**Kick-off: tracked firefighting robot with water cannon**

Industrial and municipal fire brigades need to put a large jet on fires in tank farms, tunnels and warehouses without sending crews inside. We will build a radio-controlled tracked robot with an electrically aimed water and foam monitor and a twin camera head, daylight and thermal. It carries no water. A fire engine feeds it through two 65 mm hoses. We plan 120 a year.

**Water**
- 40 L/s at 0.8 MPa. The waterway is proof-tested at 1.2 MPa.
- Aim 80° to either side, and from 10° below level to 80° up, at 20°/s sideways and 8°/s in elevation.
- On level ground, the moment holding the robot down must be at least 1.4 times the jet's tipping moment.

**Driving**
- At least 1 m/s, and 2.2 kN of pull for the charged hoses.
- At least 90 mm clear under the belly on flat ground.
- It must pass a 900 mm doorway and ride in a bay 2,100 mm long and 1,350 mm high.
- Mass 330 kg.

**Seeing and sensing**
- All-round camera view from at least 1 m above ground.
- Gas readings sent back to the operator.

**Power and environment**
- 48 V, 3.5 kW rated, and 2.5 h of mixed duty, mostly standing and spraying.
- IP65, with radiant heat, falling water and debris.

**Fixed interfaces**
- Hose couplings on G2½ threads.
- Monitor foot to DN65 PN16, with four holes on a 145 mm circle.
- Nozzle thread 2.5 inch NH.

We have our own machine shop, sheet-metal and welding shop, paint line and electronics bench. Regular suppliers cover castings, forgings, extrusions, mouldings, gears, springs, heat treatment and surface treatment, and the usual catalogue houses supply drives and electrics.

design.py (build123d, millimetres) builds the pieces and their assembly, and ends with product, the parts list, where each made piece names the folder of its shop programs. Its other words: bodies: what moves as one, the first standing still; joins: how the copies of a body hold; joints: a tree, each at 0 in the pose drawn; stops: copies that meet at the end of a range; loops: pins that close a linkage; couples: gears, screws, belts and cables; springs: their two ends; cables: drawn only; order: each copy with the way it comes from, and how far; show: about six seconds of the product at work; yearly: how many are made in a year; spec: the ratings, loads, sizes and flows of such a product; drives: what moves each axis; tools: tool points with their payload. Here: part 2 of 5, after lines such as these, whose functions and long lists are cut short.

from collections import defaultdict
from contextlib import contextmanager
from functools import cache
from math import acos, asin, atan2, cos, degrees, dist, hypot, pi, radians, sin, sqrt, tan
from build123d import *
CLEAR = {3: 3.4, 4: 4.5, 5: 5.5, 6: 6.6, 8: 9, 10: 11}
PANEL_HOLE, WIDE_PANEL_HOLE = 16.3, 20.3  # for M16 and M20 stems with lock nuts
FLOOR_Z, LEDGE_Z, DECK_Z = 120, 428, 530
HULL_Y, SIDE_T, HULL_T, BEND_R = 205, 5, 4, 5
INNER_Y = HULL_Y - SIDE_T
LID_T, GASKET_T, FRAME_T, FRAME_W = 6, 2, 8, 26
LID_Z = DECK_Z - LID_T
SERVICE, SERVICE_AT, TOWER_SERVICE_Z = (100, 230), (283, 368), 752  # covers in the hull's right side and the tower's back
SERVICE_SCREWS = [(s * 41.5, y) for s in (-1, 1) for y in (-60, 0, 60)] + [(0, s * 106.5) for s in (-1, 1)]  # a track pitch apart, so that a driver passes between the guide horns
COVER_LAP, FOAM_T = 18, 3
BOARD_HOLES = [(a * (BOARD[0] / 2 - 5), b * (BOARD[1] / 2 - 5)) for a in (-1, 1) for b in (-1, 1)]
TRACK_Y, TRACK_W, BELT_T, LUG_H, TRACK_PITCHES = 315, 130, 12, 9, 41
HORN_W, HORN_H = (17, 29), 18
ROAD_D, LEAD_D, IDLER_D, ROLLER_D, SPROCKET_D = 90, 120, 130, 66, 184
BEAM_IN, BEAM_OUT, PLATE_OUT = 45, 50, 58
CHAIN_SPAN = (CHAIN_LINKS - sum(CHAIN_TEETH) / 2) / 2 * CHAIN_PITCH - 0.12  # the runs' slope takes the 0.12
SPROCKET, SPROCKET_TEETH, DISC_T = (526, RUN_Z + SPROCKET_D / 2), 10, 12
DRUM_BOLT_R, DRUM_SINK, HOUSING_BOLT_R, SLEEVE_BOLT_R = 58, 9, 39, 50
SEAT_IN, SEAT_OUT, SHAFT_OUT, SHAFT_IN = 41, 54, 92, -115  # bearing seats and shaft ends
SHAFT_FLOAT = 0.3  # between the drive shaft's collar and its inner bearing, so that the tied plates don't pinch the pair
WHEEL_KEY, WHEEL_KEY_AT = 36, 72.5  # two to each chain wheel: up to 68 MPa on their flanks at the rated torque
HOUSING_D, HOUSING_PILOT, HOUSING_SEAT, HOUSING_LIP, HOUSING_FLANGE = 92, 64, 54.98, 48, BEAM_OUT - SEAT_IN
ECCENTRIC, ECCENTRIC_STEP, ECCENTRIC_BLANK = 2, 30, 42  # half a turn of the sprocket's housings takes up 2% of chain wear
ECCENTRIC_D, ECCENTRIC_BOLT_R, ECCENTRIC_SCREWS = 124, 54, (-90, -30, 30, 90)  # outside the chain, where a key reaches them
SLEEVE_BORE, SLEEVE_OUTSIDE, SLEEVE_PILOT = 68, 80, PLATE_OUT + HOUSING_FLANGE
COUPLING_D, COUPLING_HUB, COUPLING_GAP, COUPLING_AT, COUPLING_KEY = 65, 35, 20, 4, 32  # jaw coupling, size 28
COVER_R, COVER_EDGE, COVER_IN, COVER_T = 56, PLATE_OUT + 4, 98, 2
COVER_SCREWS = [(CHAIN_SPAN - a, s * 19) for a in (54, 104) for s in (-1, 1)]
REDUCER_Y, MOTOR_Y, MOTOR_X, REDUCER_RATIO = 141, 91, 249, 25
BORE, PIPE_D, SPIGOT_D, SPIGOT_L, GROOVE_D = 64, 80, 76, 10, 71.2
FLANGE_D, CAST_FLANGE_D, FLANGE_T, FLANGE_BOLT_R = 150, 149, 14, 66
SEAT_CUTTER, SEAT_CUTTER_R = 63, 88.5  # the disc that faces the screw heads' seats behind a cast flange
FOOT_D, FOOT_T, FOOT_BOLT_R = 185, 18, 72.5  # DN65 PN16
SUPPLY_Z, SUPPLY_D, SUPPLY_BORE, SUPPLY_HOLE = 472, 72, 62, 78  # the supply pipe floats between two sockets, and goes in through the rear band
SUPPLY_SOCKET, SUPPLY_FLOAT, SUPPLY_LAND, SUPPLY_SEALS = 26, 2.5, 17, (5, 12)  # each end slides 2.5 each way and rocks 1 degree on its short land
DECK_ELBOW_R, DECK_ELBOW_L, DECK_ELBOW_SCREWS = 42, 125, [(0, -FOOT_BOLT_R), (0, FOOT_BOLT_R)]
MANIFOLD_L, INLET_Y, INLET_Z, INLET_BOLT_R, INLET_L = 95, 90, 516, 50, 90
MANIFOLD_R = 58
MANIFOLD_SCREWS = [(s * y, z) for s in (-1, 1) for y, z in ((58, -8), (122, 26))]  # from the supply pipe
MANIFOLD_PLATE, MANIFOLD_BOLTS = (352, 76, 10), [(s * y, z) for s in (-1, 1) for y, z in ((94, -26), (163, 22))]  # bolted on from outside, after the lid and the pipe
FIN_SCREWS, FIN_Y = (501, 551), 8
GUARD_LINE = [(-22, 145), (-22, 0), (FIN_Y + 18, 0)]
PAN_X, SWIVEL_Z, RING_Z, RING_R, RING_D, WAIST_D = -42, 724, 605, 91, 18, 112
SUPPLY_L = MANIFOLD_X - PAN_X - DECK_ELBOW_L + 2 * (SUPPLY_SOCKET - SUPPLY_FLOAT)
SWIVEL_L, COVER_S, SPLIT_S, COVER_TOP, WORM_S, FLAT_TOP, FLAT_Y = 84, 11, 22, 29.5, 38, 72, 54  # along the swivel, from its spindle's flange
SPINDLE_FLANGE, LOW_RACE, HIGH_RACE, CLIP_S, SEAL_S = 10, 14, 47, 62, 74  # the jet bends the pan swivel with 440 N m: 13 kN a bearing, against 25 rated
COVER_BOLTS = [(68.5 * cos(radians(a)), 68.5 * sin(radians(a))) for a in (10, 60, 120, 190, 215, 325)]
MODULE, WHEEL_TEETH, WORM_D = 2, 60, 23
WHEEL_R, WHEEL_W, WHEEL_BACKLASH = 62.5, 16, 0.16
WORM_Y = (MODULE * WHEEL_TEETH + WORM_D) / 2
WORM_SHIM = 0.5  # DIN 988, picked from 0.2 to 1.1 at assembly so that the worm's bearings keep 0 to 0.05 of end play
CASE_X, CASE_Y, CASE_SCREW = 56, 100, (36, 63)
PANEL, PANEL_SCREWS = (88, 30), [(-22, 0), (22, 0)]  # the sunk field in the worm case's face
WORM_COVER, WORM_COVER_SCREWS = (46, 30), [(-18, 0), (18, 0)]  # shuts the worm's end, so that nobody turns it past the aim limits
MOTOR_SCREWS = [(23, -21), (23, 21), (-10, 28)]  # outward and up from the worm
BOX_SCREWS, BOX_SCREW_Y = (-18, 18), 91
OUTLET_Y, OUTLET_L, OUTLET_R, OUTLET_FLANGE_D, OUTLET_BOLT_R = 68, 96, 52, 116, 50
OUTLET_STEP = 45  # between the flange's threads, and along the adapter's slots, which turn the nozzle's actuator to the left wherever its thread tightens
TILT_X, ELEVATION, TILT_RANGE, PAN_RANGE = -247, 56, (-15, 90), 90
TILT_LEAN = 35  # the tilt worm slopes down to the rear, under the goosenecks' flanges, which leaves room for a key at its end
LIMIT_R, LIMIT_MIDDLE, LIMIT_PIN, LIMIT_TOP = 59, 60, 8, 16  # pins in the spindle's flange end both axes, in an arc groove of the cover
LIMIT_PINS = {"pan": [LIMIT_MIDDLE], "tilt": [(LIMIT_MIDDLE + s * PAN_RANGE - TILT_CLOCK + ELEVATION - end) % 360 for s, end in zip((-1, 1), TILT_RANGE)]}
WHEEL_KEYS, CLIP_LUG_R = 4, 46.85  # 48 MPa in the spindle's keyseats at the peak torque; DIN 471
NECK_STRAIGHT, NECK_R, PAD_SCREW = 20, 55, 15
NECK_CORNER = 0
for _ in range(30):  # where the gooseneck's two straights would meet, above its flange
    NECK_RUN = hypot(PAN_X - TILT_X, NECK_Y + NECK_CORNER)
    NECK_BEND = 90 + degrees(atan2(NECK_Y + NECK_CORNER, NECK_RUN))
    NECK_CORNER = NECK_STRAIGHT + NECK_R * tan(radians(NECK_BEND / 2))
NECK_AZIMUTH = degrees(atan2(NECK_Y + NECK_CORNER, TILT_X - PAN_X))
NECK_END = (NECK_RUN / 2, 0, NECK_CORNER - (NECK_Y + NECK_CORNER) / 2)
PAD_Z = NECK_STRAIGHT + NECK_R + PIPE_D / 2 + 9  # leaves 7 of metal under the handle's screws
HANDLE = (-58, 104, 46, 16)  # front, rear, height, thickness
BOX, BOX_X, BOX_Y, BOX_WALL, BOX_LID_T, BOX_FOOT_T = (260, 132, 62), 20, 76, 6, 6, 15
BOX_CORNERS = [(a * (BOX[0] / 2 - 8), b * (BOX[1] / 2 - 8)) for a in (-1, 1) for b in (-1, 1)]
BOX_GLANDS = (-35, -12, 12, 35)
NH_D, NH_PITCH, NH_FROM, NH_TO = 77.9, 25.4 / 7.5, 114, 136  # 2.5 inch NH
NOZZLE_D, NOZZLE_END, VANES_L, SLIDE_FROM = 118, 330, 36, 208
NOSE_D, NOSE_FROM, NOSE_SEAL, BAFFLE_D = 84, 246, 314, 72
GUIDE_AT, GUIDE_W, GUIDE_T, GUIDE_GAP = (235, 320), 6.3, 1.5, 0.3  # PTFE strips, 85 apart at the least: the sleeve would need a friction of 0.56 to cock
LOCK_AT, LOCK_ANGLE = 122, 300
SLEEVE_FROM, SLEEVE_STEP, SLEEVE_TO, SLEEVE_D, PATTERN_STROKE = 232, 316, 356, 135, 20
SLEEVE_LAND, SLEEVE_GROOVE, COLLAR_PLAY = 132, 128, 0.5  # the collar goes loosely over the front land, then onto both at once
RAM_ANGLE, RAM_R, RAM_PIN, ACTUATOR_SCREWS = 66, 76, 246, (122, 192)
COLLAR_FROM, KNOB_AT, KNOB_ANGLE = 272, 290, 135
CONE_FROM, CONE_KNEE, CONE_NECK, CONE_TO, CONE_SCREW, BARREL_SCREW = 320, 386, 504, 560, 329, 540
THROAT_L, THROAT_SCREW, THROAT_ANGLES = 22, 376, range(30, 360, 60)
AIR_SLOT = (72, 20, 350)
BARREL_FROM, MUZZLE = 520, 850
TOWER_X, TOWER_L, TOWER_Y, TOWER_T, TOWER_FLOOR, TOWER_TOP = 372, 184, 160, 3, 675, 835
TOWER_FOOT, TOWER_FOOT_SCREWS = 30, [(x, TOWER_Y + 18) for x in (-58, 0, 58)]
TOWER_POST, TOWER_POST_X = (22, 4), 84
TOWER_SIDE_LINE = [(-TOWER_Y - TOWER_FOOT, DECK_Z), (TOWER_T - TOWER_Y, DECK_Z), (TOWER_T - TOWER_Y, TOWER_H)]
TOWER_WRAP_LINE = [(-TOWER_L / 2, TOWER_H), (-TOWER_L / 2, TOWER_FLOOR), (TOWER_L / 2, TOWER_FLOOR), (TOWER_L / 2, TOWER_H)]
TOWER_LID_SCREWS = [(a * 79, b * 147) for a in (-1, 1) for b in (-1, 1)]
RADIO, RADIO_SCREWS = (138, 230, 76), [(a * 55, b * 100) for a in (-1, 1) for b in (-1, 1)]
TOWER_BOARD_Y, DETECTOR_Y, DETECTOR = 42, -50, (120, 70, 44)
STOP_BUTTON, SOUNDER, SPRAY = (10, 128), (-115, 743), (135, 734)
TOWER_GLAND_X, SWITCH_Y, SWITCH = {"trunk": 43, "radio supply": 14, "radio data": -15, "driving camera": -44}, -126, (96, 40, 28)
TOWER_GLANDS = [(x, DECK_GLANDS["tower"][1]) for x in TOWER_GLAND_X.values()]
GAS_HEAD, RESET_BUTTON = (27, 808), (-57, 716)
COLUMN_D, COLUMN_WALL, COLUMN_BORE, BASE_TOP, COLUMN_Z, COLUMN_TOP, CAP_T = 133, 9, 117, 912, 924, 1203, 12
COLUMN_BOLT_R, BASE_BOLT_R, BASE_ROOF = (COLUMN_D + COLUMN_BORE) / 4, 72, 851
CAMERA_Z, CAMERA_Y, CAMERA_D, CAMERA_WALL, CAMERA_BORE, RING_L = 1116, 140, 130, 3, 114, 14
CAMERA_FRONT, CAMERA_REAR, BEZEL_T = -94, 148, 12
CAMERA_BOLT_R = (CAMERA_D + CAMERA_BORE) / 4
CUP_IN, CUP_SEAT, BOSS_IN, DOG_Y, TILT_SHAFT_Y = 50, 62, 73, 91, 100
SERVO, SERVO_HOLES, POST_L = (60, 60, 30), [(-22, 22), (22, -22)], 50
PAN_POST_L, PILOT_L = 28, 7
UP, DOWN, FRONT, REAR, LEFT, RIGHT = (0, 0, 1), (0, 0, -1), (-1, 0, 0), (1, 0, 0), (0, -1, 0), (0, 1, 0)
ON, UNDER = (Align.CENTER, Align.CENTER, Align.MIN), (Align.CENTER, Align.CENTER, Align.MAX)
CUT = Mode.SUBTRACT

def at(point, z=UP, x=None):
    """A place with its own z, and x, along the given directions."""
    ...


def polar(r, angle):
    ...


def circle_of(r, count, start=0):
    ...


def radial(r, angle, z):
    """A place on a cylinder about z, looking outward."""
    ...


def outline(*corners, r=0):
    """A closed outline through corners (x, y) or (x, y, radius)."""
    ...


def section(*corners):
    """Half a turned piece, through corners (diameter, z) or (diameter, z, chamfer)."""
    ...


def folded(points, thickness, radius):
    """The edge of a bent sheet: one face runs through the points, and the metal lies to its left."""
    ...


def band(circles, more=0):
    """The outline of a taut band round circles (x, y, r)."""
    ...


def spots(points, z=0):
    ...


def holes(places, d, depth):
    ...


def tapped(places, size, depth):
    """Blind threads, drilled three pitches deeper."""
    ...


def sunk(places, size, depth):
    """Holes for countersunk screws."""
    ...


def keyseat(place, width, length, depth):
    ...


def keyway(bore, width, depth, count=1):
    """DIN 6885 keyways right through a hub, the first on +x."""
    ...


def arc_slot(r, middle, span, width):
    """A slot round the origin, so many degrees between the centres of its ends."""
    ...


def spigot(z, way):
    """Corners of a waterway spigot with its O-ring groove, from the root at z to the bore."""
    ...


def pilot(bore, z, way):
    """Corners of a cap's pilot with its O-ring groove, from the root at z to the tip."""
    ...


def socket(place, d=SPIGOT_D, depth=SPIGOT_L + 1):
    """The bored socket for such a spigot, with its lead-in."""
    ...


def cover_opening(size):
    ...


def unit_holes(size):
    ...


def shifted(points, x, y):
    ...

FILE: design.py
@cache
def make_sprocket_drum():
    d, relief, face = SPROCKET_D, SPROCKET_D - 2 * HORN_H - 4, SEAT_IN - 1
    with BuildPart() as drum:
        revolve(section((30, DISC_T / 2, 0.5), (d, DISC_T / 2, 1), (d, HORN_W[0] - 1), (relief, HORN_W[0] - 1), (relief, HORN_W[1] + 1), (d, HORN_W[1] + 1), (d, face, 1),
                        (39, face), (39, SEAT_IN), (30, SEAT_IN, 0.5)), Axis.Z)
        keyway(30, 8, 3.3)
        holes(spots(circle_of(DRUM_BOLT_R, 3, 90), face), CLEAR[8], face)
        holes(spots(circle_of(DRUM_BOLT_R, 3, 90), face), 14, DRUM_SINK)
        holes(spots(circle_of(DRUM_BOLT_R - 3, 3, 30), face), 24, face)
    return drum.part


@cache
def make_drive_shaft():
    with BuildPart() as shaft:
        revolve(section((0, SHAFT_IN), (29.97, SHAFT_IN, 1), (29.97, -SEAT_OUT - 1), (30, -SEAT_OUT), (30, SHAFT_FLOAT - SEAT_IN), (36, SHAFT_FLOAT - SEAT_IN, 0.5), (36, SEAT_IN, 0.5), (30, SEAT_IN),
                        (30, SEAT_OUT), (29.97, SEAT_OUT + 1), (29.97, SHAFT_OUT - 0.5, 1), (0, SHAFT_OUT - 0.5)), Axis.Z)
        keyseat(radial(15, 0, SHAFT_IN + COUPLING_HUB / 2), 8, COUPLING_KEY, 4)
        for a in (0, 180):
            keyseat(radial(15, a, WHEEL_KEY_AT), 8, WHEEL_KEY, 4)
        tapped([Pos(0, 0, SHAFT_OUT - 0.5)], 8, 20)
    return shaft.part


@cache
def make_sprocket_shaft():
    with BuildPart() as shaft:
        revolve(section((0, 0.5 - SEAT_OUT), (30, 0.5 - SEAT_OUT, 1), (30, SEAT_OUT), (29.97, SEAT_OUT + 1), (29.97, SHAFT_OUT - 0.5, 1), (0, SHAFT_OUT - 0.5)), Axis.Z)
        keyseat(radial(15, 0, 0), 8, 70, 4)
        for a in (0, 180):
            keyseat(radial(15, a, WHEEL_KEY_AT), 8, WHEEL_KEY, 4)
        tapped([Pos(0, 0, SHAFT_OUT - 0.5), at((0, 0, 0.5 - SEAT_OUT), DOWN)], 8, 20)
    return shaft.part


@cache
def make_shaft_cap():
    with BuildPart() as cap:
        revolve(section((0, 0), (38, 0), (38, 5.5, 1), (0, 5.5)), Axis.Z)
        sunk([Pos(0, 0, 5.5)], 8, 5.5)
    return cap.part


def housing_blank(bore, d):
    with BuildPart() as blank:
        revolve(section((bore, SEAT_IN), (d, SEAT_IN, 0.5), (d, BEAM_OUT, 0.5), (HOUSING_PILOT - 0.05, BEAM_OUT), (HOUSING_PILOT - 0.05, PLATE_OUT, 0.5), (bore, PLATE_OUT)), Axis.Z)
    return blank.part


def housing_seat(x):
    """The seat of a 6006 bearing, against a lip."""
    mouth = at((x, 0, SEAT_IN), DOWN)
    holes([mouth], HOUSING_LIP, PLATE_OUT - SEAT_IN)
    holes([mouth], HOUSING_SEAT, SEAT_OUT - SEAT_IN)
    with Locations(mouth):
        Cone(HOUSING_SEAT / 2, HOUSING_SEAT / 2 + 0.5, 0.5, align=UNDER, mode=CUT)


@cache
def make_bearing_housing():
    with BuildPart() as housing:
        add(housing_blank(HOUSING_LIP, HOUSING_D))
        housing_seat(0)
        holes(spots(circle_of(HOUSING_BOLT_R, 4, 45), BEAM_OUT), 6, HOUSING_FLANGE)
    return housing.part


@cache
def make_eccentric_housing():  # tensions the chain; a hook spanner turns it by the holes in its rim
    with BuildPart() as housing:
        add(housing_blank(ECCENTRIC_BLANK, ECCENTRIC_D))
        housing_seat(-ECCENTRIC)
        holes(spots(circle_of(ECCENTRIC_BOLT_R, 360 // ECCENTRIC_STEP), BEAM_OUT), 6, HOUSING_FLANGE)
        holes([radial(ECCENTRIC_D / 2, a, SEAT_IN + HOUSING_FLANGE / 2) for a in range(ECCENTRIC_STEP // 2, 360, 2 * ECCENTRIC_STEP)], 5, 8)
    return housing.part


@cache
def make_pilot_housing():  # holds the inner bearing and the lip seal, and centres the track frame in the drive sleeve
    seat, d, groove, root = HOUSING_PILOT - 0.05, SLEEVE_BORE - 0.05, SLEEVE_BORE - 4.8, SLEEVE_PILOT
    with BuildPart() as housing:
        revolve(section((HOUSING_SEAT, SEAT_IN, 0.5), (seat, SEAT_IN, 0.5), (seat, PLATE_OUT), (HOUSING_D, PLATE_OUT, 0.5), (HOUSING_D, root, 0.5), (d, root), (d, root + 5), (groove, root + 5), (groove, root + 9),
                        (d, root + 9), (d, root + 12, 1), (47, root + 12, 0.5), (47, root + 4), (43, root + 4), (43, SEAT_OUT + 1), (HOUSING_LIP, SEAT_OUT + 1), (HOUSING_LIP, SEAT_OUT), (HOUSING_SEAT, SEAT_OUT)), Axis.Z)
        holes(spots(circle_of(HOUSING_BOLT_R, 4, 45), root), 6, HOUSING_FLANGE)
    return housing.part


@cache
def make_drive_sleeve():  # one bore centres both the reducer and the track frame
    wall, end = INNER_Y - REDUCER_Y, TRACK_Y - SLEEVE_PILOT - 1 - REDUCER_Y
    with BuildPart() as sleeve:
        revolve(section((SLEEVE_BORE, 0, 1), (118, 0, 1), (118, wall, 0.5), (SLEEVE_OUTSIDE, wall), (SLEEVE_OUTSIDE, end, 1), (SLEEVE_BORE, end, 1)), Axis.Z)
        holes(spots(circle_of(SLEEVE_BOLT_R, 4, 45), wall), CLEAR[8], wall)
    return sleeve.part


@cache
def make_cover_face():
    with BuildPart() as face:
        extrude(band([(0, 0, COVER_R), (CHAIN_SPAN, 0, COVER_R)]), COVER_T, dir=UP)
        holes(spots(COVER_SCREWS, COVER_T), CLEAR[5], COVER_T)
        holes([Pos(CHAIN_SPAN, 0, COVER_T)], 28, COVER_T)
    return face.part


@cache
def make_cover_rim():
    """Half the rim: a U round one end."""
    with BuildPart() as rim:
        with BuildSketch():
            add(band([(0, 0, COVER_R), (CHAIN_SPAN, 0, COVER_R)]))
            add(band([(0, 0, COVER_R), (CHAIN_SPAN, 0, COVER_R)], -COVER_T), mode=CUT)
            Rectangle(CHAIN_SPAN, 3 * COVER_R, mode=Mode.INTERSECT)
        extrude(amount=COVER_EDGE - COVER_IN)
    return rim.part


# ---- Waterway castings: each is a body, with the stock left on its machined faces, less the way that its core leaves
def pipe_bend(d, first, radius, angle, last):
    """A round bar that rises along z, bends toward +x and runs on."""
    with BuildPart() as bar:
        with BuildLine(Plane.XZ):
            rise = Line((0, first[0]), (0, first[1]))
            turn = JernArc(rise @ 1, (0, 1), radius, -angle)
            Line(turn @ 1, turn @ 1 + (turn % 1) * last)
        with BuildSketch(Plane.XY.offset(first[0])):
            Circle(d / 2)
        sweep()
    return bar.part


def cast_flange(place, d, thickness, stock, blend=True):
    """A flange behind the place, blended into the pipe. Its faces lean away from the parting, which holds the place's x and z."""
    r, back = d / 2 + 1, -thickness - 1.5
    lean = r * tan(radians(1.5))
    face = [(-r, stock), (0, stock + lean), (r, stock)] if stock else [(-r, 0), (r, 0)]
    wedge = extrude(Plane.YZ * outline(*face, (r, back), (0, back - lean), (-r, back)), r, both=True, mode=Mode.PRIVATE)
    add(place * (wedge & Solid.make_cylinder(d / 2, 80, Plane.XY.offset(-50))))
    if blend:
        add(place * revolve(section((0, back + 1), (PIPE_D + 12, back + 1), (PIPE_D - 2, back - 6), (0, back - 6)), Axis.Z, mode=Mode.PRIVATE))


def bolt_holes(face):
    """Four holes through a cast flange, each with a seat behind it."""
    holes([face * p for p in spots(circle_of(FLANGE_BOLT_R, 4, 45))], CLEAR[8], FLANGE_T + 4)
    holes([face * p for p in spots(circle_of(SEAT_CUTTER_R, 4, 45), 1 - FLANGE_T)], SEAT_CUTTER, 5)


NECK_WAY = (sin(radians(NECK_BEND)), 0, cos(radians(NECK_BEND)))
NECK_LAST = dist((0, 0, NECK_CORNER), NECK_END) - NECK_CORNER + NECK_STRAIGHT
NECK_FACE = at(NECK_END, NECK_WAY, (NECK_WAY[2], 0, -NECK_WAY[0]))
NECK_JOINT = at(NECK_END, NECK_WAY, Vector(0, 1, 1).rotate(Axis.Z, -NECK_AZIMUTH))  # the bolt circle that the two goosenecks share
PAD_HOLES = [Pos(NECK_R, 0, PAD_Z) * Rot(0, 0, -NECK_AZIMUTH) * Pos(s * PAD_SCREW, 0) for s in (-1, 1)]


def gooseneck_way(d, past):
    return pipe_bend(d, (-past, NECK_STRAIGHT), NECK_R, NECK_BEND, NECK_LAST + past)


def gooseneck_body(stock):
    with BuildPart() as body:
        add(gooseneck_way(PIPE_D, 0))
        cast_flange(at((0, 0, 0), DOWN), CAST_FLANGE_D, FLANGE_T - 1, stock)
        cast_flange(NECK_FACE, CAST_FLANGE_D, FLANGE_T - 1, stock)
        with Locations((NECK_R, 0, PAD_Z + stock)):  # the handle's pad
            Cylinder(25, 28 + stock, align=UNDER)
        if stock:
            extrude(Plane((NECK_R, 0, PAD_Z + stock), RIGHT, REAR) * outline((-25, 0), (25, 0), (0, 0.7)), 15, both=True)
        for s in (-1, 1):  # ribs behind the middle flange
            with BuildSketch(Plane(NECK_FACE).offset(-FLANGE_T + 2)):
                add(outline((-7, s * 36), (-5, s * 56), (5, s * 56), (7, s * 36)))
            with BuildSketch(Plane(NECK_FACE).offset(-NECK_LAST + 6)):
                add(outline((-7, s * 36), (-6.4, s * 42), (6.4, s * 42), (7, s * 36)))
            loft()
    return body.part


@cache
def make_gooseneck():
    with BuildPart() as neck:
        add(gooseneck_body(0))
        add(gooseneck_way(BORE, 1), mode=CUT)
        for face in (at((0, 0, 0), DOWN), NECK_JOINT):
            socket(face)
            bolt_holes(face)
        tapped(PAD_HOLES, 6, 8)
    return neck.part


OUTLET_FACE = at((OUTLET_L, 0, OUTLET_Y), REAR, UP)


def outlet_way(d, past):
    return pipe_bend(d, (-past, OUTLET_Y - OUTLET_R), OUTLET_R, 90, OUTLET_L - OUTLET_R + past)


def outlet_body(stock):
    with BuildPart() as body:
        add(outlet_way(PIPE_D, 0))
        cast_flange(at((0, 0, 0), DOWN), CAST_FLANGE_D, FLANGE_T - 1, stock)
        cast_flange(OUTLET_FACE, OUTLET_FLANGE_D, FLANGE_T - 1, stock)
    return body.part


@cache
def make_outlet_elbow():
    with BuildPart() as elbow:
        add(outlet_body(0))
        add(outlet_way(BORE, 1), mode=CUT)
        socket(at((0, 0, 0), DOWN))
        socket(OUTLET_FACE)
        bolt_holes(at((0, 0, 0), DOWN))
        holes([OUTLET_FACE * p for p in spots(circle_of(OUTLET_BOLT_R, 360 // OUTLET_STEP, OUTLET_STEP / 2))], 6, FLANGE_T + 4)
    return elbow.part


DECK_ELBOW_DROP = LID_Z - SUPPLY_Z
DECK_ELBOW_FACE = at((DECK_ELBOW_L, 0, DECK_ELBOW_DROP), REAR, UP)


def deck_elbow_way(d, past):
    return pipe_bend(d, (-past, DECK_ELBOW_DROP - DECK_ELBOW_R), DECK_ELBOW_R, 90, DECK_ELBOW_L - DECK_ELBOW_R + past)


def deck_elbow_body(stock):
    with BuildPart() as body:
        add(deck_elbow_way(PIPE_D, 0))
        cast_flange(at((0, 0, 0), DOWN), FOOT_D, FOOT_T - 1.5, stock, False)
        cast_flange(DECK_ELBOW_FACE, 90, SUPPLY_SOCKET + 2, stock, False)
    return body.part


@cache
def make_deck_elbow():
    with BuildPart() as elbow:
        add(deck_elbow_body(0))
        add(deck_elbow_way(BORE, 1), mode=CUT)
        socket(at((0, 0, 0), DOWN))
        socket(DECK_ELBOW_FACE, SUPPLY_D, SUPPLY_SOCKET)
        tapped([at((x, y, 0), DOWN) for x, y in DECK_ELBOW_SCREWS], 6, 12)
        holes(spots(circle_of(FOOT_BOLT_R, 4, 45), FOOT_T + 3), 16, FOOT_T + 3)
    return elbow.part


INLET_RISE = INLET_Z - SUPPLY_Z
MANIFOLD_PORTS = [(0, 0, -1), (-INLET_Y, INLET_RISE, 1), (INLET_Y, INLET_RISE, 1)]
MANIFOLD_TAPS = {"Spray tee": at((0, INLET_RISE + MANIFOLD_R, MANIFOLD_L / 2), RIGHT), "Drain valve": at((0, 11 - MANIFOLD_R, MANIFOLD_L / 2), LEFT),  # at the waterway's lowest point
                 "Pressure transmitter": at((INLET_Y + MANIFOLD_R, INLET_RISE, MANIFOLD_L / 2), REAR)}


def manifold_block(radius, length):
    """A three-cornered body round the ports, drafted both ways from its middle."""
    corners = [(0, 0, radius - 11), (INLET_Y, INLET_RISE, radius), (-INLET_Y, INLET_RISE, radius)]
    with BuildPart() as block:
        for way in (-1, 1):
            loft([Plane.XY.offset(MANIFOLD_L / 2) * band(corners), Plane.XY.offset(MANIFOLD_L / 2 + way * length / 2) * band(corners, -length / 2 * tan(radians(2)))], ruled=True)
    return block.part


def manifold_body(stock):
    return manifold_block(MANIFOLD_R, MANIFOLD_L + 2 * stock)


def manifold_way(d, past):
    with BuildPart() as way:
        add(manifold_block(46, MANIFOLD_L - 40))
        fillet(edges().group_by(Axis.Z)[0] + edges().group_by(Axis.Z)[-1], 2.5)
        r, top = SUPPLY_D / 2, SUPPLY_SOCKET + 4  # a boss round the supply pipe's socket
        revolve(Plane.XZ * outline((0, 10), (r + 14, 10), (r + 14, 19.5), (r + 9, 20.5, 3), (r + 6, top, 3), (0, top)), Axis.Z, mode=CUT)
        for x, y, side in MANIFOLD_PORTS:
            with Locations(at((x, y, MANIFOLD_L / 2), (0, 0, side))):
                Cylinder(d / 2, MANIFOLD_L / 2 + past, align=ON)
    return way.part


@cache
def make_manifold():
    with BuildPart() as manifold:
        add(manifold_body(0))
        add(manifold_way(BORE, 1), mode=CUT)
        socket(at((0, 0, 0), DOWN), SUPPLY_D, SUPPLY_SOCKET)
        tapped([at((x, y, 0), DOWN) for x, y in MANIFOLD_SCREWS], 8, 12)
        for x, y, _ in MANIFOLD_PORTS[1:]:
            socket(Pos(x, y, MANIFOLD_L))
            tapped(spots(shifted(circle_of(INLET_BOLT_R, 4, 45), x, y), MANIFOLD_L), 6, 12)
        tapped([Pos(-FIN_Y, z - SUPPLY_Z, MANIFOLD_L) for z in FIN_SCREWS], 8, 12)
        holes(MANIFOLD_TAPS.values(), 16, 16)
    return manifold.part


@cache
def make_joint_sleeve():
    with BuildPart() as sleeve:
        revolve(section(*spigot(0.5, 1), *spigot(-0.5, -1)[::-1]), Axis.Z)
    return sleeve.part


@cache
def make_manifold_plate():
    w, h, t = MANIFOLD_PLATE
    with BuildPart() as plate:
        with BuildSketch():
            RectangleRounded(w, h, 8)
            Circle(SUPPLY_HOLE / 2 + 8)
        extrude(amount=t)
        holes([Pos(0, 0, t)], SUPPLY_HOLE, t)
        holes(spots(MANIFOLD_BOLTS, t), 10, t)
        sunk([at((x, y, 0), DOWN) for x, y in MANIFOLD_SCREWS], 8, t)
    return plate.part


@cache
def make_supply_pipe():
    land, groove, neck = SUPPLY_D - 0.3, SUPPLY_D - 4.8, SUPPLY_D - 2
    grooves = [corner for z in SUPPLY_SEALS for corner in ((land, z - 2), (groove, z - 2), (groove, z + 2), (land, z + 2))]
    end = [(SUPPLY_BORE, 0), (land, 0, 1), *grooves, (land, SUPPLY_LAND), (neck, SUPPLY_LAND + 1), (neck, SUPPLY_SOCKET + 4), (SUPPLY_D, SUPPLY_SOCKET + 6)]
    with BuildPart() as pipe:
        revolve(section(*end, *[(d, SUPPLY_L - z, *chamfer) for d, z, *chamfer in end[::-1]]), Axis.Z)
    return pipe.part


@cache
def make_inlet():
    waists = [corner for low, high in ((18, 44), (52, INLET_L - 10)) for corner in ((86, low), (79, low), (79, high), (86, high))]  # they leave a rib and two collars
    with BuildPart() as inlet:
        revolve(section(*spigot(0, -1)[::-1], (116, 0, 0.5), (116, 10, 0.5), (86, 10), *waists, (86, INLET_L, 1), (70, INLET_L), (70, INLET_L + 6), (75.2, INLET_L + 6, 1.5),  # G2 1/2
                        (75.2, INLET_L + 24, 1.5), (66, INLET_L + 24), (66, 40), (BORE, 40)), Axis.Z)
        holes(spots(circle_of(INLET_BOLT_R, 4, 45), 10), CLEAR[6], 10)
    return inlet.part


@cache
def make_hose_guard():
    with BuildPart() as guard:
        extrude(folded(GUARD_LINE, HULL_T, BEND_R), 150, dir=UP)
        extrude(Plane.YZ * outline((-10, 0), (145, 0, 12), (145, 150, 48), (-10, 150)), 40, both=True, mode=Mode.INTERSECT)
        holes([at((FIN_Y, HULL_T, z - FIN_SCREWS[0] + 15), RIGHT) for z in FIN_SCREWS], CLEAR[8], HULL_T)
    return guard.part


# ---- Monitor
@cache
def make_pedestal():
    top, ring = SWIVEL_Z - DECK_Z, RING_Z - DECK_Z
    with BuildPart() as pedestal:
        revolve(section(*spigot(-LID_T, -1)[::-1][:-1], (SPIGOT_D - 0.1, 0), (FOOT_D, 0, 1), (FOOT_D, FOOT_T, 1), (WAIST_D, FOOT_T), (WAIST_D, ring + 28), (140, ring + 28, 4), (140, ring + 44, 4),
                        (WAIST_D, ring + 44), (WAIST_D, ring + 58), (126, ring + 58, 3), (126, ring + 68, 3), (WAIST_D, ring + 68), (WAIST_D, top - SPINDLE_FLANGE), (FLANGE_D, top - SPINDLE_FLANGE, 1), (FLANGE_D, top, 1), (BORE, top)), Axis.Z)
        socket(Pos(0, 0, top))
        holes(spots(circle_of(FOOT_BOLT_R, 4, 45), FOOT_T), 18, FOOT_T)
        holes(spots(circle_of(FLANGE_BOLT_R, 4), top), CLEAR[8], SPINDLE_FLANGE)
        tapped([radial(WAIST_D / 2, a, ring) for a in range(0, 360, 90)], 6, 13)
    return pedestal.part


@cache
def make_guard_bow():
    """Half the guard ring."""
    with BuildPart() as ring:
        with BuildSketch(Plane.XZ):
            with Locations((RING_R, 0)):
                Circle(RING_D / 2)
                Circle(RING_D / 2 - 2, mode=CUT)
        revolve(axis=Axis.Z, revolution_arc=180)
        holes([radial(RING_R + RING_D, a, 0) for a in (45, 135)], CLEAR[6], 2 * RING_D)
    return ring.part


@cache
def make_ring_spoke():
    length = RING_R - RING_D / 2 - WAIST_D / 2 - 0.3
    with BuildPart() as spoke:
        revolve(section((CLEAR[6], 0), (14, 0, 0.5), (14, length, 0.5), (CLEAR[6], length)), Axis.Z)
    return spoke.part


@cache
def make_swivel_spindle():
    land = SPIGOT_D - 0.15
    with BuildPart() as spindle:
        revolve(section(*spigot(0, -1)[::-1], (FLANGE_D, 0, 1), (FLANGE_D, SPINDLE_FLANGE, 1), (86, SPINDLE_FLANGE), (86, LOW_RACE), (80, LOW_RACE),
                        (80, CLIP_S), (76.5, CLIP_S), (76.5, CLIP_S + 2.65), (80, CLIP_S + 2.65), (80, SEAL_S - 4, 0.5),
                        (land, SEAL_S - 4), (land, SEAL_S - 2), (GROOVE_D, SEAL_S - 2), (GROOVE_D, SEAL_S + 2), (land, SEAL_S + 2), (land, SEAL_S + 5, 1), (BORE, SEAL_S + 5)), Axis.Z)
        holes(spots(circle_of(FLANGE_BOLT_R, 4), SPINDLE_FLANGE), 8, SPINDLE_FLANGE)
        holes([Pos(*polar(LIMIT_R, a), SPINDLE_FLANGE) for pins in LIMIT_PINS.values() for a in pins], LIMIT_PIN - 0.02, SPINDLE_FLANGE)
        for k in range(WHEEL_KEYS):
            keyseat(radial(40, 360 * k / WHEEL_KEYS, WORM_S), 6, 16, 3.5)
    return spindle.part


def case_flat():
    with Locations((0, -FLAT_Y - 20, FLAT_TOP)):
        Box(FLANGE_D, 40, FLAT_TOP, align=UNDER, mode=CUT)


@cache
def make_swivel_cover():
    with BuildPart() as cover:
        revolve(section((94, COVER_S), (FLANGE_D, COVER_S, 1), (FLANGE_D, SPLIT_S), (126.95, SPLIT_S), (126.95, COVER_TOP, 0.5), (99.98, COVER_TOP, 0.5), (99.98, LOW_RACE), (94, LOW_RACE)), Axis.Z)
        holes(spots(COVER_BOLTS, SPLIT_S), 5, SPLIT_S - COVER_S)
        extrude(arc_slot(LIMIT_R, LIMIT_MIDDLE, 2 * PAN_RANGE, LIMIT_PIN + 0.2), LIMIT_TOP + 1, dir=UP, mode=CUT)
        case_flat()
    return cover.part


GREASE_PORT = radial(FLANGE_D / 2, 180 - TILT_LEAN, WORM_S)


@cache
def make_swivel_housing():
    with BuildPart() as housing:
        revolve(section((127, SPLIT_S, 0.5), (FLANGE_D, SPLIT_S, 1), (FLANGE_D, SWIVEL_L, 1), *spigot(SWIVEL_L, 1), (BORE, SEAL_S + 5.5), (SPIGOT_D, SEAL_S + 5.5),
                        (SPIGOT_D, SEAL_S - 3.5, 1), (96, SEAL_S - 3.5), (96, CLIP_S), (99.98, CLIP_S), (99.98, HIGH_RACE, 0.5), (127, HIGH_RACE)), Axis.Z)
        holes([GREASE_PORT], 6, 13)
        holes([radial(FLANGE_D / 2, 90, CLIP_S + 2.5)], 3, 28)  # what passes the seal weeps out here, short of the bearings
        case_flat()
        holes(spots(COVER_BOLTS, SWIVEL_L), CLEAR[5], SWIVEL_L)
        holes(spots(COVER_BOLTS, SWIVEL_L), 9, 7)
        for lean in (0, TILT_LEAN):  # the gooseneck's threads, as a pan and as a tilt housing
            tapped(spots(circle_of(FLANGE_BOLT_R, 4, NECK_AZIMUTH + 45 - lean), SWIVEL_L), 8, 14)
        tapped([at((s * CASE_SCREW[0], -FLAT_Y, CASE_SCREW[1]), LEFT) for s in (-1, 1)], 8, 11)
    return housing.part


def wheel_blank():
    rim = outline((87 / 2, -WHEEL_W / 2), (WHEEL_R, -WHEEL_W / 2), (WHEEL_R, WHEEL_W / 2), (87 / 2, WHEEL_W / 2))
    with BuildPart() as blank:
        with BuildSketch(Plane.XZ):
            add(rim)
            with Locations((WORM_Y, 0)):  # the throat
                Circle(WORM_D / 2 - MODULE, mode=CUT)
        revolve(axis=Axis.Z)
        revolve(section((80.05, -9, 0.5), (87, -9), (87, 9), (80.05, 9, 0.5)), Axis.Z)
        keyway(80, 6, 2.8, WHEEL_KEYS)
    return blank.part


def wheel_flank(z, radius, side):
    """The point of a tooth gap's flank at this height and radius, as the worm's thread generates it."""
    pitch, rake, x = MODULE * WHEEL_TEETH / 2, side * tan(radians(20)), radius
    for _ in range(30):  # to where the thread's normal passes through the pitch point
        r = hypot(WORM_Y - x, z)
        y = (pitch - x) * r / (rake * (WORM_Y - x) + MODULE / 2 * z / r)
        x = sqrt(radius ** 2 - y ** 2)
    along = side * (pi * MODULE / 2 + WHEEL_BACKLASH) / 2 - (r - WORM_D / 2) * rake + MODULE / 2 * asin(z / r)
    return polar(radius, degrees(atan2(y, x) + (along - y) / pitch))


def wheel_root(z):
    return WORM_Y - sqrt((WORM_D / 2 + 1.25 * MODULE) ** 2 - z ** 2)


def tooth_gap(z):
    radii = [wheel_root(z) + (WHEEL_R + 0.2 - wheel_root(z)) * k / 4 for k in range(5)]
    with BuildSketch(Plane.XY.offset(z)) as gap:
        with BuildLine():
            low, high = (Spline(*[wheel_flank(z, r, side) for r in radii]) for side in (-1, 1))
            Line(low @ 0, high @ 0)
            Line(low @ 1, high @ 1)
        make_face()
    return gap.sketch


@cache
def make_worm_wheel():  # throated: it meets the worm along lines, at 240 to 320 MPa under the rated 100 N m
    gap = loft([tooth_gap((WHEEL_W / 2 + 0.2) * k / 3) for k in range(-3, 4)], mode=Mode.PRIVATE)
    with BuildPart() as gear:
        add(wheel_blank())
        with PolarLocations(0, WHEEL_TEETH, 180 / WHEEL_TEETH):
            add(gap, mode=CUT)
    return gear.part


WORM_L, WORM_SEAT, WORM_JOURNAL, WORM_ENDS, WORM_FLAT = 36, 41, 12.01, (-70, 54), 4
WORM_TIP = pi * MODULE / 2 - 2.5 * MODULE * tan(radians(20))


def worm_blank(stock=0):
    """stock: what the bearings' seats keep for grinding."""
    low, high = WORM_ENDS
    with BuildPart() as blank:
        half = [(WORM_JOURNAL + stock, WORM_SEAT + 8), (WORM_JOURNAL + stock, WORM_SEAT), (16, WORM_SEAT), (16, WORM_L / 2), (WORM_D + 2 * MODULE, WORM_L / 2)]
        revolve(section((0, low), (9.97, low, 0.5), (9.97, -WORM_SEAT - 8), *[(d, -z) for d, z in half], *half[::-1], (11.95, WORM_SEAT + 9), (11.95, high, 0.5), (0, high)), Axis.Z)
        with Locations((WORM_FLAT + 5, 0, low)):
            Box(10, 12, 36, mode=CUT)
        with BuildSketch(Plane.XY.offset(high)):  # for a key, should the drive fail; only with the water off, as it bypasses the aim limits
            RegularPolygon(3, 6, major_radius=False)
        extrude(amount=-6, mode=CUT)
    return blank.part


@cache
def make_worm():  # right-handed, one start, lead angle 5 degrees
    lead, root, depth = pi * MODULE, WORM_D / 2 - 1.25 * MODULE, 2.25 * MODULE + 0.3
    flank = WORM_TIP / 2 + depth * tan(radians(20))
    groove = Solid.sweep((Plane.XZ * outline((root, -WORM_TIP / 2), (root + depth, -flank), (root + depth, flank), (root, WORM_TIP / 2))).face(), Wire([Edge.make_helix(lead, lead, root)]), is_frenet=True)
    with BuildPart() as worm:
        add(worm_blank())
        for k in range(-4, 4):
            add(Pos(0, 0, k * lead) * groove, mode=CUT)
    return worm.part


PANEL_PLACE = Pos(0, -2, CASE_Y - WORM_Y - 3)
WORM_COVER_PLACE = at((CASE_X, 0, 0), REAR)

@cache
def make_worm_case():
    """About the worm: x along it, z outward from the swivel, y toward the gooseneck."""
    low, high, back, front = COVER_S + 0.5 - WORM_S, FLAT_TOP - 0.5 - WORM_S, FLAT_Y - WORM_Y, CASE_Y - WORM_Y
    bolts = [(s * CASE_SCREW[0], CASE_SCREW[1] - WORM_S) for s in (-1, 1)]
    with BuildPart() as case:
        extrude(Plane.XY.offset(back) * outline((-CASE_X, low), (CASE_X, low), (CASE_X, high), (-CASE_X, high), r=3), front - back, dir=UP)
        with BuildSketch(Plane.XY.offset(back)):  # room for the wheel
            RectangleRounded(70, 22, 6)
        extrude(amount=10, mode=CUT)
        with BuildSketch(Plane(PANEL_PLACE)):
            RectangleRounded(*PANEL, 6)
        extrude(amount=3, mode=CUT)
        tapped([PANEL_PLACE * p for p in spots(PANEL_SCREWS)], 4, 7)
        tapped([WORM_COVER_PLACE * p for p in spots(WORM_COVER_SCREWS)], 4, 7)
        holes([at((-CASE_X, 0, 0), FRONT)], 28, CASE_X + WORM_SEAT + 8 + WORM_SHIM)
        holes([at((CASE_X, 0, 0), REAR)], 18, 8)
        holes(spots(bolts, front), CLEAR[8], front - back)
        holes(spots(bolts, front), 14, 10)
        holes([Pos(0, -2, front)], 6, front - 12)  # grease nipple
        tapped([at((-CASE_X, y, z), FRONT) for z, y in MOTOR_SCREWS], 4, 9)
        tapped([at((x, high, BOX_SCREW_Y - WORM_Y), RIGHT) for x in BOX_SCREWS], 6, 13)
    return case.part


@cache
def make_case_plate():
    with BuildPart() as plate:
        with BuildSketch():
            RectangleRounded(PANEL[0] - 2, PANEL[1] - 2, 5)
        extrude(amount=COVER_T)
        holes([Pos(0, 0, COVER_T)], 15, COVER_T)
        holes(spots(PANEL_SCREWS, COVER_T), CLEAR[4], COVER_T)
    return plate.part


@cache
def make_worm_cover():
    with BuildPart() as cover:
        with BuildSketch():
            SlotOverall(*WORM_COVER)
        extrude(amount=COVER_T)
        holes(spots(WORM_COVER_SCREWS, COVER_T), CLEAR[4], COVER_T)
    return cover.part


@cache
def make_handle():
    front, rear, high, t = HANDLE
    with BuildPart() as handle:
        with BuildSketch():
            add(outline((front + 14, 0, 8), (rear - 14, 0, 8), (rear, high, 5), (front, high, 5)))
            add(outline((front + 21, 10), (rear - 21, 10), (rear - 12, high - 12), (front + 12, high - 12), r=6), mode=CUT)
            with Locations(((front + rear) / 2, high - 20)):  # finger grooves
                with GridLocations(22, 0, 5, 1):
                    Circle(12, mode=CUT)
        extrude(amount=t / 2, both=True)
        holes([at((s * PAD_SCREW, high, 0), RIGHT) for s in (-1, 1)], CLEAR[6], high)  # the key passes through the grip
    return handle.part


@cache
def make_box_foot():
    with BuildPart() as foot:
        with BuildSketch():
            RectangleRounded(2 * CASE_X, 22, 3)
        extrude(amount=BOX_FOOT_T)
        holes([Pos(x, 0, BOX_FOOT_T) for x in BOX_SCREWS], CLEAR[6], BOX_FOOT_T)
    return foot.part


def box_hollow():
    """The box's inside, which keeps clear of the lid's screws."""
    w, h = BOX[0] / 2, BOX[1] / 2
    corners = [(a * x, b * y) for a, b, turn in ((1, -1, 1), (1, 1, -1), (-1, 1, 1), (-1, -1, -1)) for x, y in [(w - 30, h - BOX_WALL), (w - BOX_WALL, h - 18)][::turn]]
    return outline(*corners, r=9)


@cache
def make_monitor_box():
    w, h, d = BOX
    with BuildPart() as box:
        with BuildSketch():
            RectangleRounded(w, h, 8)
        extrude(amount=d)
        extrude(Pos(0, 0, BOX_WALL + 3) * box_hollow(), d, dir=UP, mode=CUT)
        tapped(spots(BOX_CORNERS, d), 5, 12)
        holes([at((PAN_X - BOX_X + x, -h / 2, BOX_SCREW_Y - BOX_Y), LEFT) for x in BOX_SCREWS], CLEAR[6], BOX_WALL)
        holes([at((-w / 2, y, d / 2 + 4), FRONT) for y in BOX_GLANDS], 16, BOX_WALL + 2)
        tapped(spots(BOARD_HOLES, BOX_WALL + 3), 3, 5)
    return box.part


@cache
def make_box_gasket():  # foam, squeezed by a third; its holes take the spacers
    with BuildPart() as gasket:
        with BuildSketch():
            RectangleRounded(*BOX[:2], 8)
            add(box_hollow(), mode=CUT)
        extrude(amount=FOAM_T)
        holes(spots(BOX_CORNERS, FOAM_T), 10, FOAM_T)
    return gasket.part


@cache
def make_box_lid():
    with BuildPart() as lid:
        with BuildSketch():
            RectangleRounded(*BOX[:2], 8)
        extrude(amount=BOX_LID_T)
        holes(spots(BOX_CORNERS, BOX_LID_T), CLEAR[5], BOX_LID_T)
    return lid.part


# ---- Nozzle and foam barrel: z runs along the barrel from the tilt axis, x is its lower side, y its left
@cache
def make_nozzle_adapter():  # 2.5 inch NH male thread
    with BuildPart() as adapter:
        revolve(section(*spigot(OUTLET_L, -1)[::-1], (OUTLET_FLANGE_D, OUTLET_L, 0.5), (OUTLET_FLANGE_D, OUTLET_L + 10, 0.5), (72, OUTLET_L + 10), (72, NH_FROM), (NH_D, NH_FROM, 2), (NH_D, NH_TO - 2, 2), (BORE, NH_TO - 2)), Axis.Z)
        for a in range(0, 360, 90):
            extrude(Pos(0, 0, OUTLET_L) * arc_slot(OUTLET_BOLT_R, a + OUTLET_STEP / 2, OUTLET_STEP, CLEAR[6]), 10, dir=UP, mode=CUT)
    return adapter.part


@cache
def make_nozzle_body():
    d, nose, strip, floor = NOZZLE_D - 0.1, NOSE_D - 2 * GUIDE_GAP, GUIDE_AT[1], NOSE_D - 0.1 - 2 * GUIDE_T
    with BuildPart() as body:
        revolve(section((NH_D, NH_FROM), (d - 1, NH_FROM, 2), (d - 1, SLIDE_FROM), (d, SLIDE_FROM + 0.5), (d, NOSE_FROM, 0.5), (nose, NOSE_FROM),
                        (nose, NOSE_SEAL - 2), (NOSE_D - 4.8, NOSE_SEAL - 2), (NOSE_D - 4.8, NOSE_SEAL + 2), (nose, NOSE_SEAL + 2),
                        (nose, strip - 0.1), (floor, strip - 0.1), (floor, strip + GUIDE_W + 0.1), (nose, strip + GUIDE_W + 0.1), (nose, NOZZLE_END, 0.5), (76, NOZZLE_END), (BORE, NOZZLE_END - 3.5), (BORE, NH_TO + VANES_L),
                        (70, NH_TO + VANES_L), (70, NH_TO), (80, NH_TO), (80, NH_TO - 6), (NH_D, NH_TO - 6)), Axis.Z)
        with Locations((0, NOZZLE_D / 2 + 7, 160)):  # the actuator's seat
            Box(80, 20, 92, mode=CUT)
        tapped([at((0, NOZZLE_D / 2 - 3, z), RIGHT) for z in ACTUATOR_SCREWS], 6, 10)
        holes([radial(NOZZLE_D / 2, LOCK_ANGLE, LOCK_AT)], 6, 22)
    return body.part


@cache
def make_stream_straightener():
    with BuildPart() as vanes:
        revolve(section((0, 0), (69.9, 0, 0.5), (69.9, VANES_L, 0.5), (0, VANES_L)), Axis.Z)
        with BuildSketch():
            Circle(BORE / 2)
            Circle(9, mode=CUT)
            Rectangle(BORE + 2, 3, mode=CUT)
            Rectangle(3, BORE + 2, mode=CUT)
            fillet(vertices().filter_by(lambda v: hypot(v.X, v.Y) > 12), 4.5)
            fillet(vertices().filter_by(lambda v: hypot(v.X, v.Y) < 12), 4.5)
        extrude(amount=VANES_L, mode=CUT)
        holes([Pos(0, 0, VANES_L)], CLEAR[10], VANES_L)
    return vanes.part


@cache
def make_baffle_stem():  # the ring gap, 5.4 wide and 1,030 mm2, throws 40 L/s at 0.8 MPa in a cone of 120 degrees
    length = NOZZLE_END - NH_TO - VANES_L
    with BuildPart() as stem:
        revolve(section((0, 0), (20, 0, 1), (20, length - 10), (BAFFLE_D, length + 5), (BAFFLE_D, length + 10, 1), (0, length + 10)), Axis.Z)
        tapped([at((0, 0, 0), DOWN)], 10, 22)
    return stem.part


@cache
def make_pattern_sleeve():
    """Forward, its bore turns the cone into a straight jet; drawn back, it lets it pass as fog (with the foam barrel off)."""
    shoulder, bore, strip, floor = NOSE_FROM + PATTERN_STROKE + 1, NOZZLE_D + 2 * GUIDE_GAP, GUIDE_AT[0], NOZZLE_D + 2 * GUIDE_T
    with BuildPart() as sleeve:
        revolve(section((bore, SLEEVE_FROM, 0.5), (SLEEVE_D, SLEEVE_FROM, 1), (SLEEVE_D, KNOB_AT - 6, 1.5), (SLEEVE_GROOVE, KNOB_AT - 6), (SLEEVE_GROOVE, KNOB_AT + 6), (SLEEVE_LAND, KNOB_AT + 6),
                        (SLEEVE_LAND, SLEEVE_STEP, 2), (NOSE_D + 20, SLEEVE_STEP), (NOSE_D + 20, SLEEVE_TO, 1), (NOSE_D + 14, SLEEVE_TO), (NOSE_D, SLEEVE_TO - 4), (NOSE_D, shoulder, 1.5), (bore, shoulder),
                        (bore, strip + GUIDE_W + 0.1), (floor, strip + GUIDE_W + 0.1), (floor, strip - 0.1), (bore, strip - 0.1)), Axis.Z)
        holes([radial(SLEEVE_D / 2, RAM_ANGLE, RAM_PIN)], 8, 10)
        holes([radial(SLEEVE_D / 2, a, shoulder - 3) for a in range(0, 360, 90)], 4, 10)  # they vent and drain the room behind the shoulder
    return sleeve.part


@cache
def make_foam_collar():
    rear, front = SLEEVE_D + COLLAR_PLAY, SLEEVE_LAND + COLLAR_PLAY
    with BuildPart() as collar:
        revolve(section((rear + 4, COLLAR_FROM), (150, COLLAR_FROM), (174, COLLAR_FROM + 8), (174, CONE_FROM - 16), (190, CONE_FROM - 16, 2), (190, CONE_FROM - 8, 2), (180, CONE_FROM - 8), (180, CONE_FROM, 2),
                        (156.9, CONE_FROM), (156.9, CONE_FROM + 16, 1), (144, CONE_FROM + 16), (124, SLEEVE_STEP), (front, SLEEVE_STEP), (front, SLEEVE_STEP - 8), (rear, SLEEVE_STEP - 13), (rear, COLLAR_FROM + 5)), Axis.Z)
        holes([radial(87, a, KNOB_AT) for a in (KNOB_ANGLE, KNOB_ANGLE + 180)], 10, 21)
        holes([radial(78.5, a, CONE_SCREW) for a in range(45, 360, 90)], 5, 12)
    return collar.part


@cache
def make_foam_cone():
    with BuildPart() as cone:
        revolve(section((157, CONE_FROM, 0.5), (164, CONE_FROM, 0.5), (164, CONE_KNEE), (138, CONE_NECK), (138, CONE_TO, 1), (122, CONE_TO, 0.5), (122, CONE_NECK), (131, CONE_NECK - 6), (157, CONE_KNEE)), Axis.Z)
        for a in range(0, 360, 90):
            with BuildSketch(Plane(radial(82, a, AIR_SLOT[2]))):
                SlotOverall(*AIR_SLOT[:2], rotation=90)
            extrude(amount=-16, mode=CUT)
        holes([radial(82, a, CONE_SCREW) for a in range(45, 360, 90)] + [radial(82, a, THROAT_SCREW) for a in THROAT_ANGLES], CLEAR[5], 6)
        holes([radial(69, a, BARREL_SCREW) for a in range(45, 360, 90)], CLEAR[5], 10)
    return cone.part


@cache
def make_foam_throat():
    start = CONE_KNEE - THROAT_L
    with BuildPart() as throat:
        revolve(section((152, start), (156.9, start, 0.5), (156.9, CONE_KNEE, 1), (140, CONE_KNEE, 0.5), (140, start + 7)), Axis.Z)
        holes([radial(78.5, a, THROAT_SCREW) for a in THROAT_ANGLES], 5, 12)
    return throat.part


@cache
def make_foam_barrel():
    with BuildPart() as barrel:
        revolve(section((106, BARREL_FROM), (121.9, BARREL_FROM, 1), (121.9, CONE_TO), (112, MUZZLE, 1), (106, MUZZLE)), Axis.Z)
        holes([radial(61, a, BARREL_SCREW) for a in range(45, 360, 90)], 5, 10)
    return barrel.part


# ---- Tower: about its middle, with z from the floor
@cache
def make_tower_side():
    """The left side; the right one is the same piece turned round, and its ports take the gas outlet and a gland."""
    half = TOWER_L / 2
    centre = [(-58, 600), (-30, 552), (30, 552), (58, 600), (26, 662), (-26, 662)]
    corners = [[(80, 662), (40, 662), (68, 608), (80, 608)], [(80, 552), (80, 594), (68, 594), (44, 552)]]
    with BuildPart() as side:
        extrude(Plane.YZ * folded(TOWER_SIDE_LINE, TOWER_T, 3), half, both=True)
        with BuildSketch(Plane.XZ.offset(TOWER_Y)):
            add(outline(*centre, r=4))
            for window in corners:
                add(outline(*window, r=3))
                add(outline(*[(-x, z) for x, z in window[::-1]], r=3))
        extrude(amount=TOWER_T, dir=RIGHT, mode=CUT)
        holes([Pos(x, -y, DECK_Z + TOWER_T) for x, y in TOWER_FOOT_SCREWS], CLEAR[6], TOWER_T)
        holes([at((x, -TOWER_Y, z), LEFT) for x, z in (GAS_HEAD, RESET_BUTTON)], PANEL_HOLE, TOWER_T)
    return side.part


@cache
def make_tower_post():
    """Makes an angle of each leg, against sway across the robot."""
    with BuildPart() as post:
        Box(TOWER_POST[0], TOWER_FLOOR - DECK_Z, TOWER_POST[1], align=(Align.MIN, Align.MIN, Align.CENTER))
    return post.part


TOWER_DOOR = at((TOWER_L / 2, 0, TOWER_SERVICE_Z), REAR, UP)


@cache
def make_tower_wrap():
    half, floor = TOWER_L / 2, TOWER_FLOOR + TOWER_T
    with BuildPart() as wrap:
        extrude(Plane.XZ * folded(TOWER_WRAP_LINE, TOWER_T, 3), TOWER_Y - TOWER_T, both=True)
        holes(spots(RADIO_SCREWS, floor), CLEAR[5], TOWER_T)
        holes(spots(shifted(BOARD_HOLES, 0, TOWER_BOARD_Y), floor), 3, TOWER_T)
        holes(spots(shifted(unit_holes(DETECTOR), 0, DETECTOR_Y) + shifted(unit_holes(SWITCH), 0, SWITCH_Y), floor), 3, TOWER_T)
        extrude(TOWER_DOOR * cover_opening(SERVICE), TOWER_T, dir=FRONT, mode=CUT)
        holes([TOWER_DOOR * p for p in spots(SERVICE_SCREWS)], 3, TOWER_T)
        holes(spots(TOWER_GLANDS, floor), PANEL_HOLE, TOWER_T)
        holes([at((-half, *SOUNDER), FRONT)], PANEL_HOLE, TOWER_T)
        holes([at((half, s * SPRAY[0], SPRAY[1]), REAR) for s in (-1, 1)], PANEL_HOLE, TOWER_T)
    return wrap.part


def tower_rim(thickness, hole):
    with BuildPart() as frame:
        with BuildSketch():
            Rectangle(TOWER_L - 2 * TOWER_T, 2 * (TOWER_Y - TOWER_T))
            add(outline(*[(a * x, b * y) for a, b, turn in ((1, -1, 1), (1, 1, -1), (-1, 1, 1), (-1, -1, -1)) for x, y in [(58, 147), (79, 126)][::turn]], r=5), mode=CUT)
        extrude(amount=thickness)
        holes(spots(TOWER_LID_SCREWS, thickness), hole, thickness)
    return frame.part


@cache
def make_tower_frame():
    return tower_rim(LID_T, 6)


@cache
def make_tower_gasket():  # foam, squeezed by a third when the lid meets the walls
    return tower_rim(FOAM_T, CLEAR[6])


@cache
def make_tower_lid():
    with BuildPart() as lid:
        with BuildSketch():
            RectangleRounded(TOWER_L, 2 * TOWER_Y, 3)
        extrude(amount=LID_T)
        holes([Pos(0, 0, LID_T)], 84, LID_T)
        sunk(spots(TOWER_LID_SCREWS, LID_T), 6, LID_T)
        holes(spots(circle_of(BASE_BOLT_R, 4, 45), LID_T), CLEAR[6], LID_T)
        holes([Pos(*STOP_BUTTON, LID_T)], 20, LID_T)
    return lid.part


# ---- Camera head
PAN_SEAT, PAN_UPPER_SEAT = BASE_ROOF, BASE_TOP - 19  # 42 apart: a knock of 2 g on the head loads each bearing to half its rating
PAN_SERVO_Z = BASE_ROOF - PAN_POST_L - SERVO[2] / 2


EARTH_PLACE = radial(COLUMN_D / 2, -35, TOWER_TOP + 42)


@cache
def make_camera_base():
    with BuildPart() as base:
        revolve(section((113, TOWER_TOP, 0.5), (160, TOWER_TOP, 0.5), (160, TOWER_TOP + 9, 1), (COLUMN_D, TOWER_TOP + 9), (COLUMN_D, BASE_TOP - 16), (139, BASE_TOP - 16, 1), (139, BASE_TOP, 1),
                        (47, BASE_TOP, 0.5), (47, PAN_UPPER_SEAT), (41, PAN_UPPER_SEAT), (41, PAN_SEAT + 12), (47, PAN_SEAT + 12), (47, PAN_SEAT, 0.5), (113, BASE_ROOF)), Axis.Z)
        holes(spots(circle_of(BASE_BOLT_R, 4, 45), TOWER_TOP + 9), 6, 9)
        tapped([at((x, y, BASE_ROOF), DOWN) for x, y in SERVO_HOLES], 5, 10)
        tapped([EARTH_PLACE], 6, 10)
    return base.part


@cache
def make_pan_shaft():
    low, floor = PAN_SERVO_Z - 28, COLUMN_Z + PILOT_L
    with BuildPart() as shaft:
        revolve(section((14, low, 1), (21.97, low, 0.5), (21.97, PAN_SEAT - 6), (25, PAN_SEAT - 6, 0.5), (25, PAN_SEAT - 1.3), (23.9, PAN_SEAT - 1.3), (23.9, PAN_SEAT), (25, PAN_SEAT), (25, PAN_UPPER_SEAT + 12),
                        (29.97, PAN_UPPER_SEAT + 12, 0.5), (29.97, floor), (56, floor), (56, floor + 6, 0.5), (14, floor + 6, 1)), Axis.Z)
        holes(spots(circle_of(22, 4), floor + 6), CLEAR[5], 6)
        with Locations((15, 0, PAN_SERVO_Z - 20)):
            Box(10, 20, 10, mode=CUT)
    return shaft.part


@cache
def make_column_floor():
    with BuildPart() as floor:
        revolve(section((30, BASE_TOP + 2, 0.5), (144, BASE_TOP + 2, 1), (144, COLUMN_Z, 1), *pilot(COLUMN_BORE, COLUMN_Z, 1), (30, COLUMN_Z + PILOT_L, 0.5)), Axis.Z)
        tapped(spots(circle_of(22, 4), COLUMN_Z + PILOT_L), 5, 12)
        sunk([at((x, y, BASE_TOP + 2), DOWN) for x, y in circle_of(COLUMN_BOLT_R, 4, 45)], 4, 10)
    return floor.part


@cache
def make_camera_column():
    inside, seat = COLUMN_D - 2 * COLUMN_WALL, PILOT_L + 1
    with BuildPart() as column:
        revolve(section((COLUMN_BORE, COLUMN_Z, 0.5), (COLUMN_D, COLUMN_Z, 0.5), (COLUMN_D, COLUMN_TOP, 0.5), (COLUMN_BORE, COLUMN_TOP, 0.5),
                        (COLUMN_BORE, COLUMN_TOP - seat), (inside, COLUMN_TOP - seat), (inside, COLUMN_Z + seat), (COLUMN_BORE, COLUMN_Z + seat)), Axis.Z)
        holes([at((0, COLUMN_D / 2, CAMERA_Z), RIGHT)], 40, COLUMN_D)
        holes([at((0, s * COLUMN_D / 2, CAMERA_Z), (0, s, 0)) for s in (-1, 1)], 50, COLUMN_D / 2 - CUP_SEAT)
        tapped([at((x, y, z), way) for x, y in circle_of(COLUMN_BOLT_R, 4, 45) for z, way in ((COLUMN_Z, DOWN), (COLUMN_TOP, UP))], 4, 12)
    return column.part


@cache
def make_column_cap():
    with BuildPart() as cap:
        revolve(section((0, -PILOT_L), *pilot(COLUMN_BORE, 0, -1)[::-1], (142, 0, 1), (142, CAP_T, 3), (0, CAP_T)), Axis.Z)
        sunk(spots(circle_of(COLUMN_BOLT_R, 4, 45), CAP_T), 4, CAP_T)
        sunk(spots([(-12, -8), (12, -8)], CAP_T), 5, CAP_T + PILOT_L)
    return cap.part


@cache
def make_bearing_cup():
    with BuildPart() as cup:
        revolve(section((32, CUP_IN, 0.5), (40.04, CUP_IN, 1), (40.04, CUP_SEAT), (48, CUP_SEAT), (48, BOSS_IN - 1, 0.5), (32, BOSS_IN - 1, 0.5), (32, BOSS_IN - 8), (27, BOSS_IN - 8), (27, CUP_IN + 7), (32, CUP_IN + 7)), Axis.Z)
    return cup.part


@cache
def make_tilt_shaft():
    half = [(13, TILT_SHAFT_Y, 0.5), (19.97, TILT_SHAFT_Y, 0.5), (19.97, CUP_IN + 8), (20, CUP_IN + 7), (20, CUP_IN), (21.97, CUP_IN, 0.3)]
    with BuildPart() as shaft:
        revolve(section(*[(c[0], -c[1], *c[2:]) for c in half], *half[::-1]), Axis.Z)
        with Locations((0, -15, -20)):  # flat for the servo's set screw
            Box(10, 10, 10, mode=CUT)
        holes([radial(10, 0, s * DOG_Y) for s in (-1, 1)], 4.1, 20)  # for the dog points that hold the housings
        keyseat(radial(11, 270, 32), 11, 30, 8)  # cable window
    return shaft.part


@cache
def make_camera_housing():
    """Along z, rearward; the boss sits on +y."""
    with BuildPart() as housing:
        add(Pos(0, 0, CAMERA_FRONT + RING_L) * make_ring(CAMERA_D - 2 * CAMERA_WALL, CAMERA_D, CAMERA_REAR - CAMERA_FRONT - 2 * RING_L))
        holes([radial(CAMERA_D / 2, 90, 0)], 36.2, 9)
    return housing.part


@cache
def make_housing_ring():  # welded to each end of the tube and polished flush
    spigot_d = CAMERA_D - 2 * CAMERA_WALL - 0.5
    with BuildPart() as ring:
        revolve(section((CAMERA_BORE, 0, 0.5), (CAMERA_D, 0, 0.5), (CAMERA_D, -RING_L), (spigot_d, -RING_L), (spigot_d, -RING_L - 4, 0.5), (CAMERA_BORE, -RING_L - 4)), Axis.Z)
        tapped(spots(circle_of(CAMERA_BOLT_R, 4, 45)), 4, 10)
        tapped([radial(CAMERA_D / 2, 0, -RING_L / 2)], 3, 5)
    return ring.part


@cache
def make_housing_boss():
    with BuildPart() as boss:
        revolve(section((20, BOSS_IN, 0.5), (36, BOSS_IN, 0.5), (36, TILT_SHAFT_Y, 0.5), (20, TILT_SHAFT_Y, 0.5)), Axis.Z)
        holes([radial(18, a, DOG_Y) for a in (0, 180)], 6, 10)
    return boss.part


@cache
def make_bezel():
    with BuildPart() as bezel:
        revolve(section((100.4, -PILOT_L), *pilot(CAMERA_BORE, 0, -1)[::-1], (CAMERA_D, 0, 0.5), (CAMERA_D, BEZEL_T, 1.5), (104, BEZEL_T), (88, 6), (88, 4), (100.4, 4)), Axis.Z)
        holes(spots(circle_of(CAMERA_BOLT_R, 4, 45), BEZEL_T), CLEAR[4], BEZEL_T)
    return bezel.part
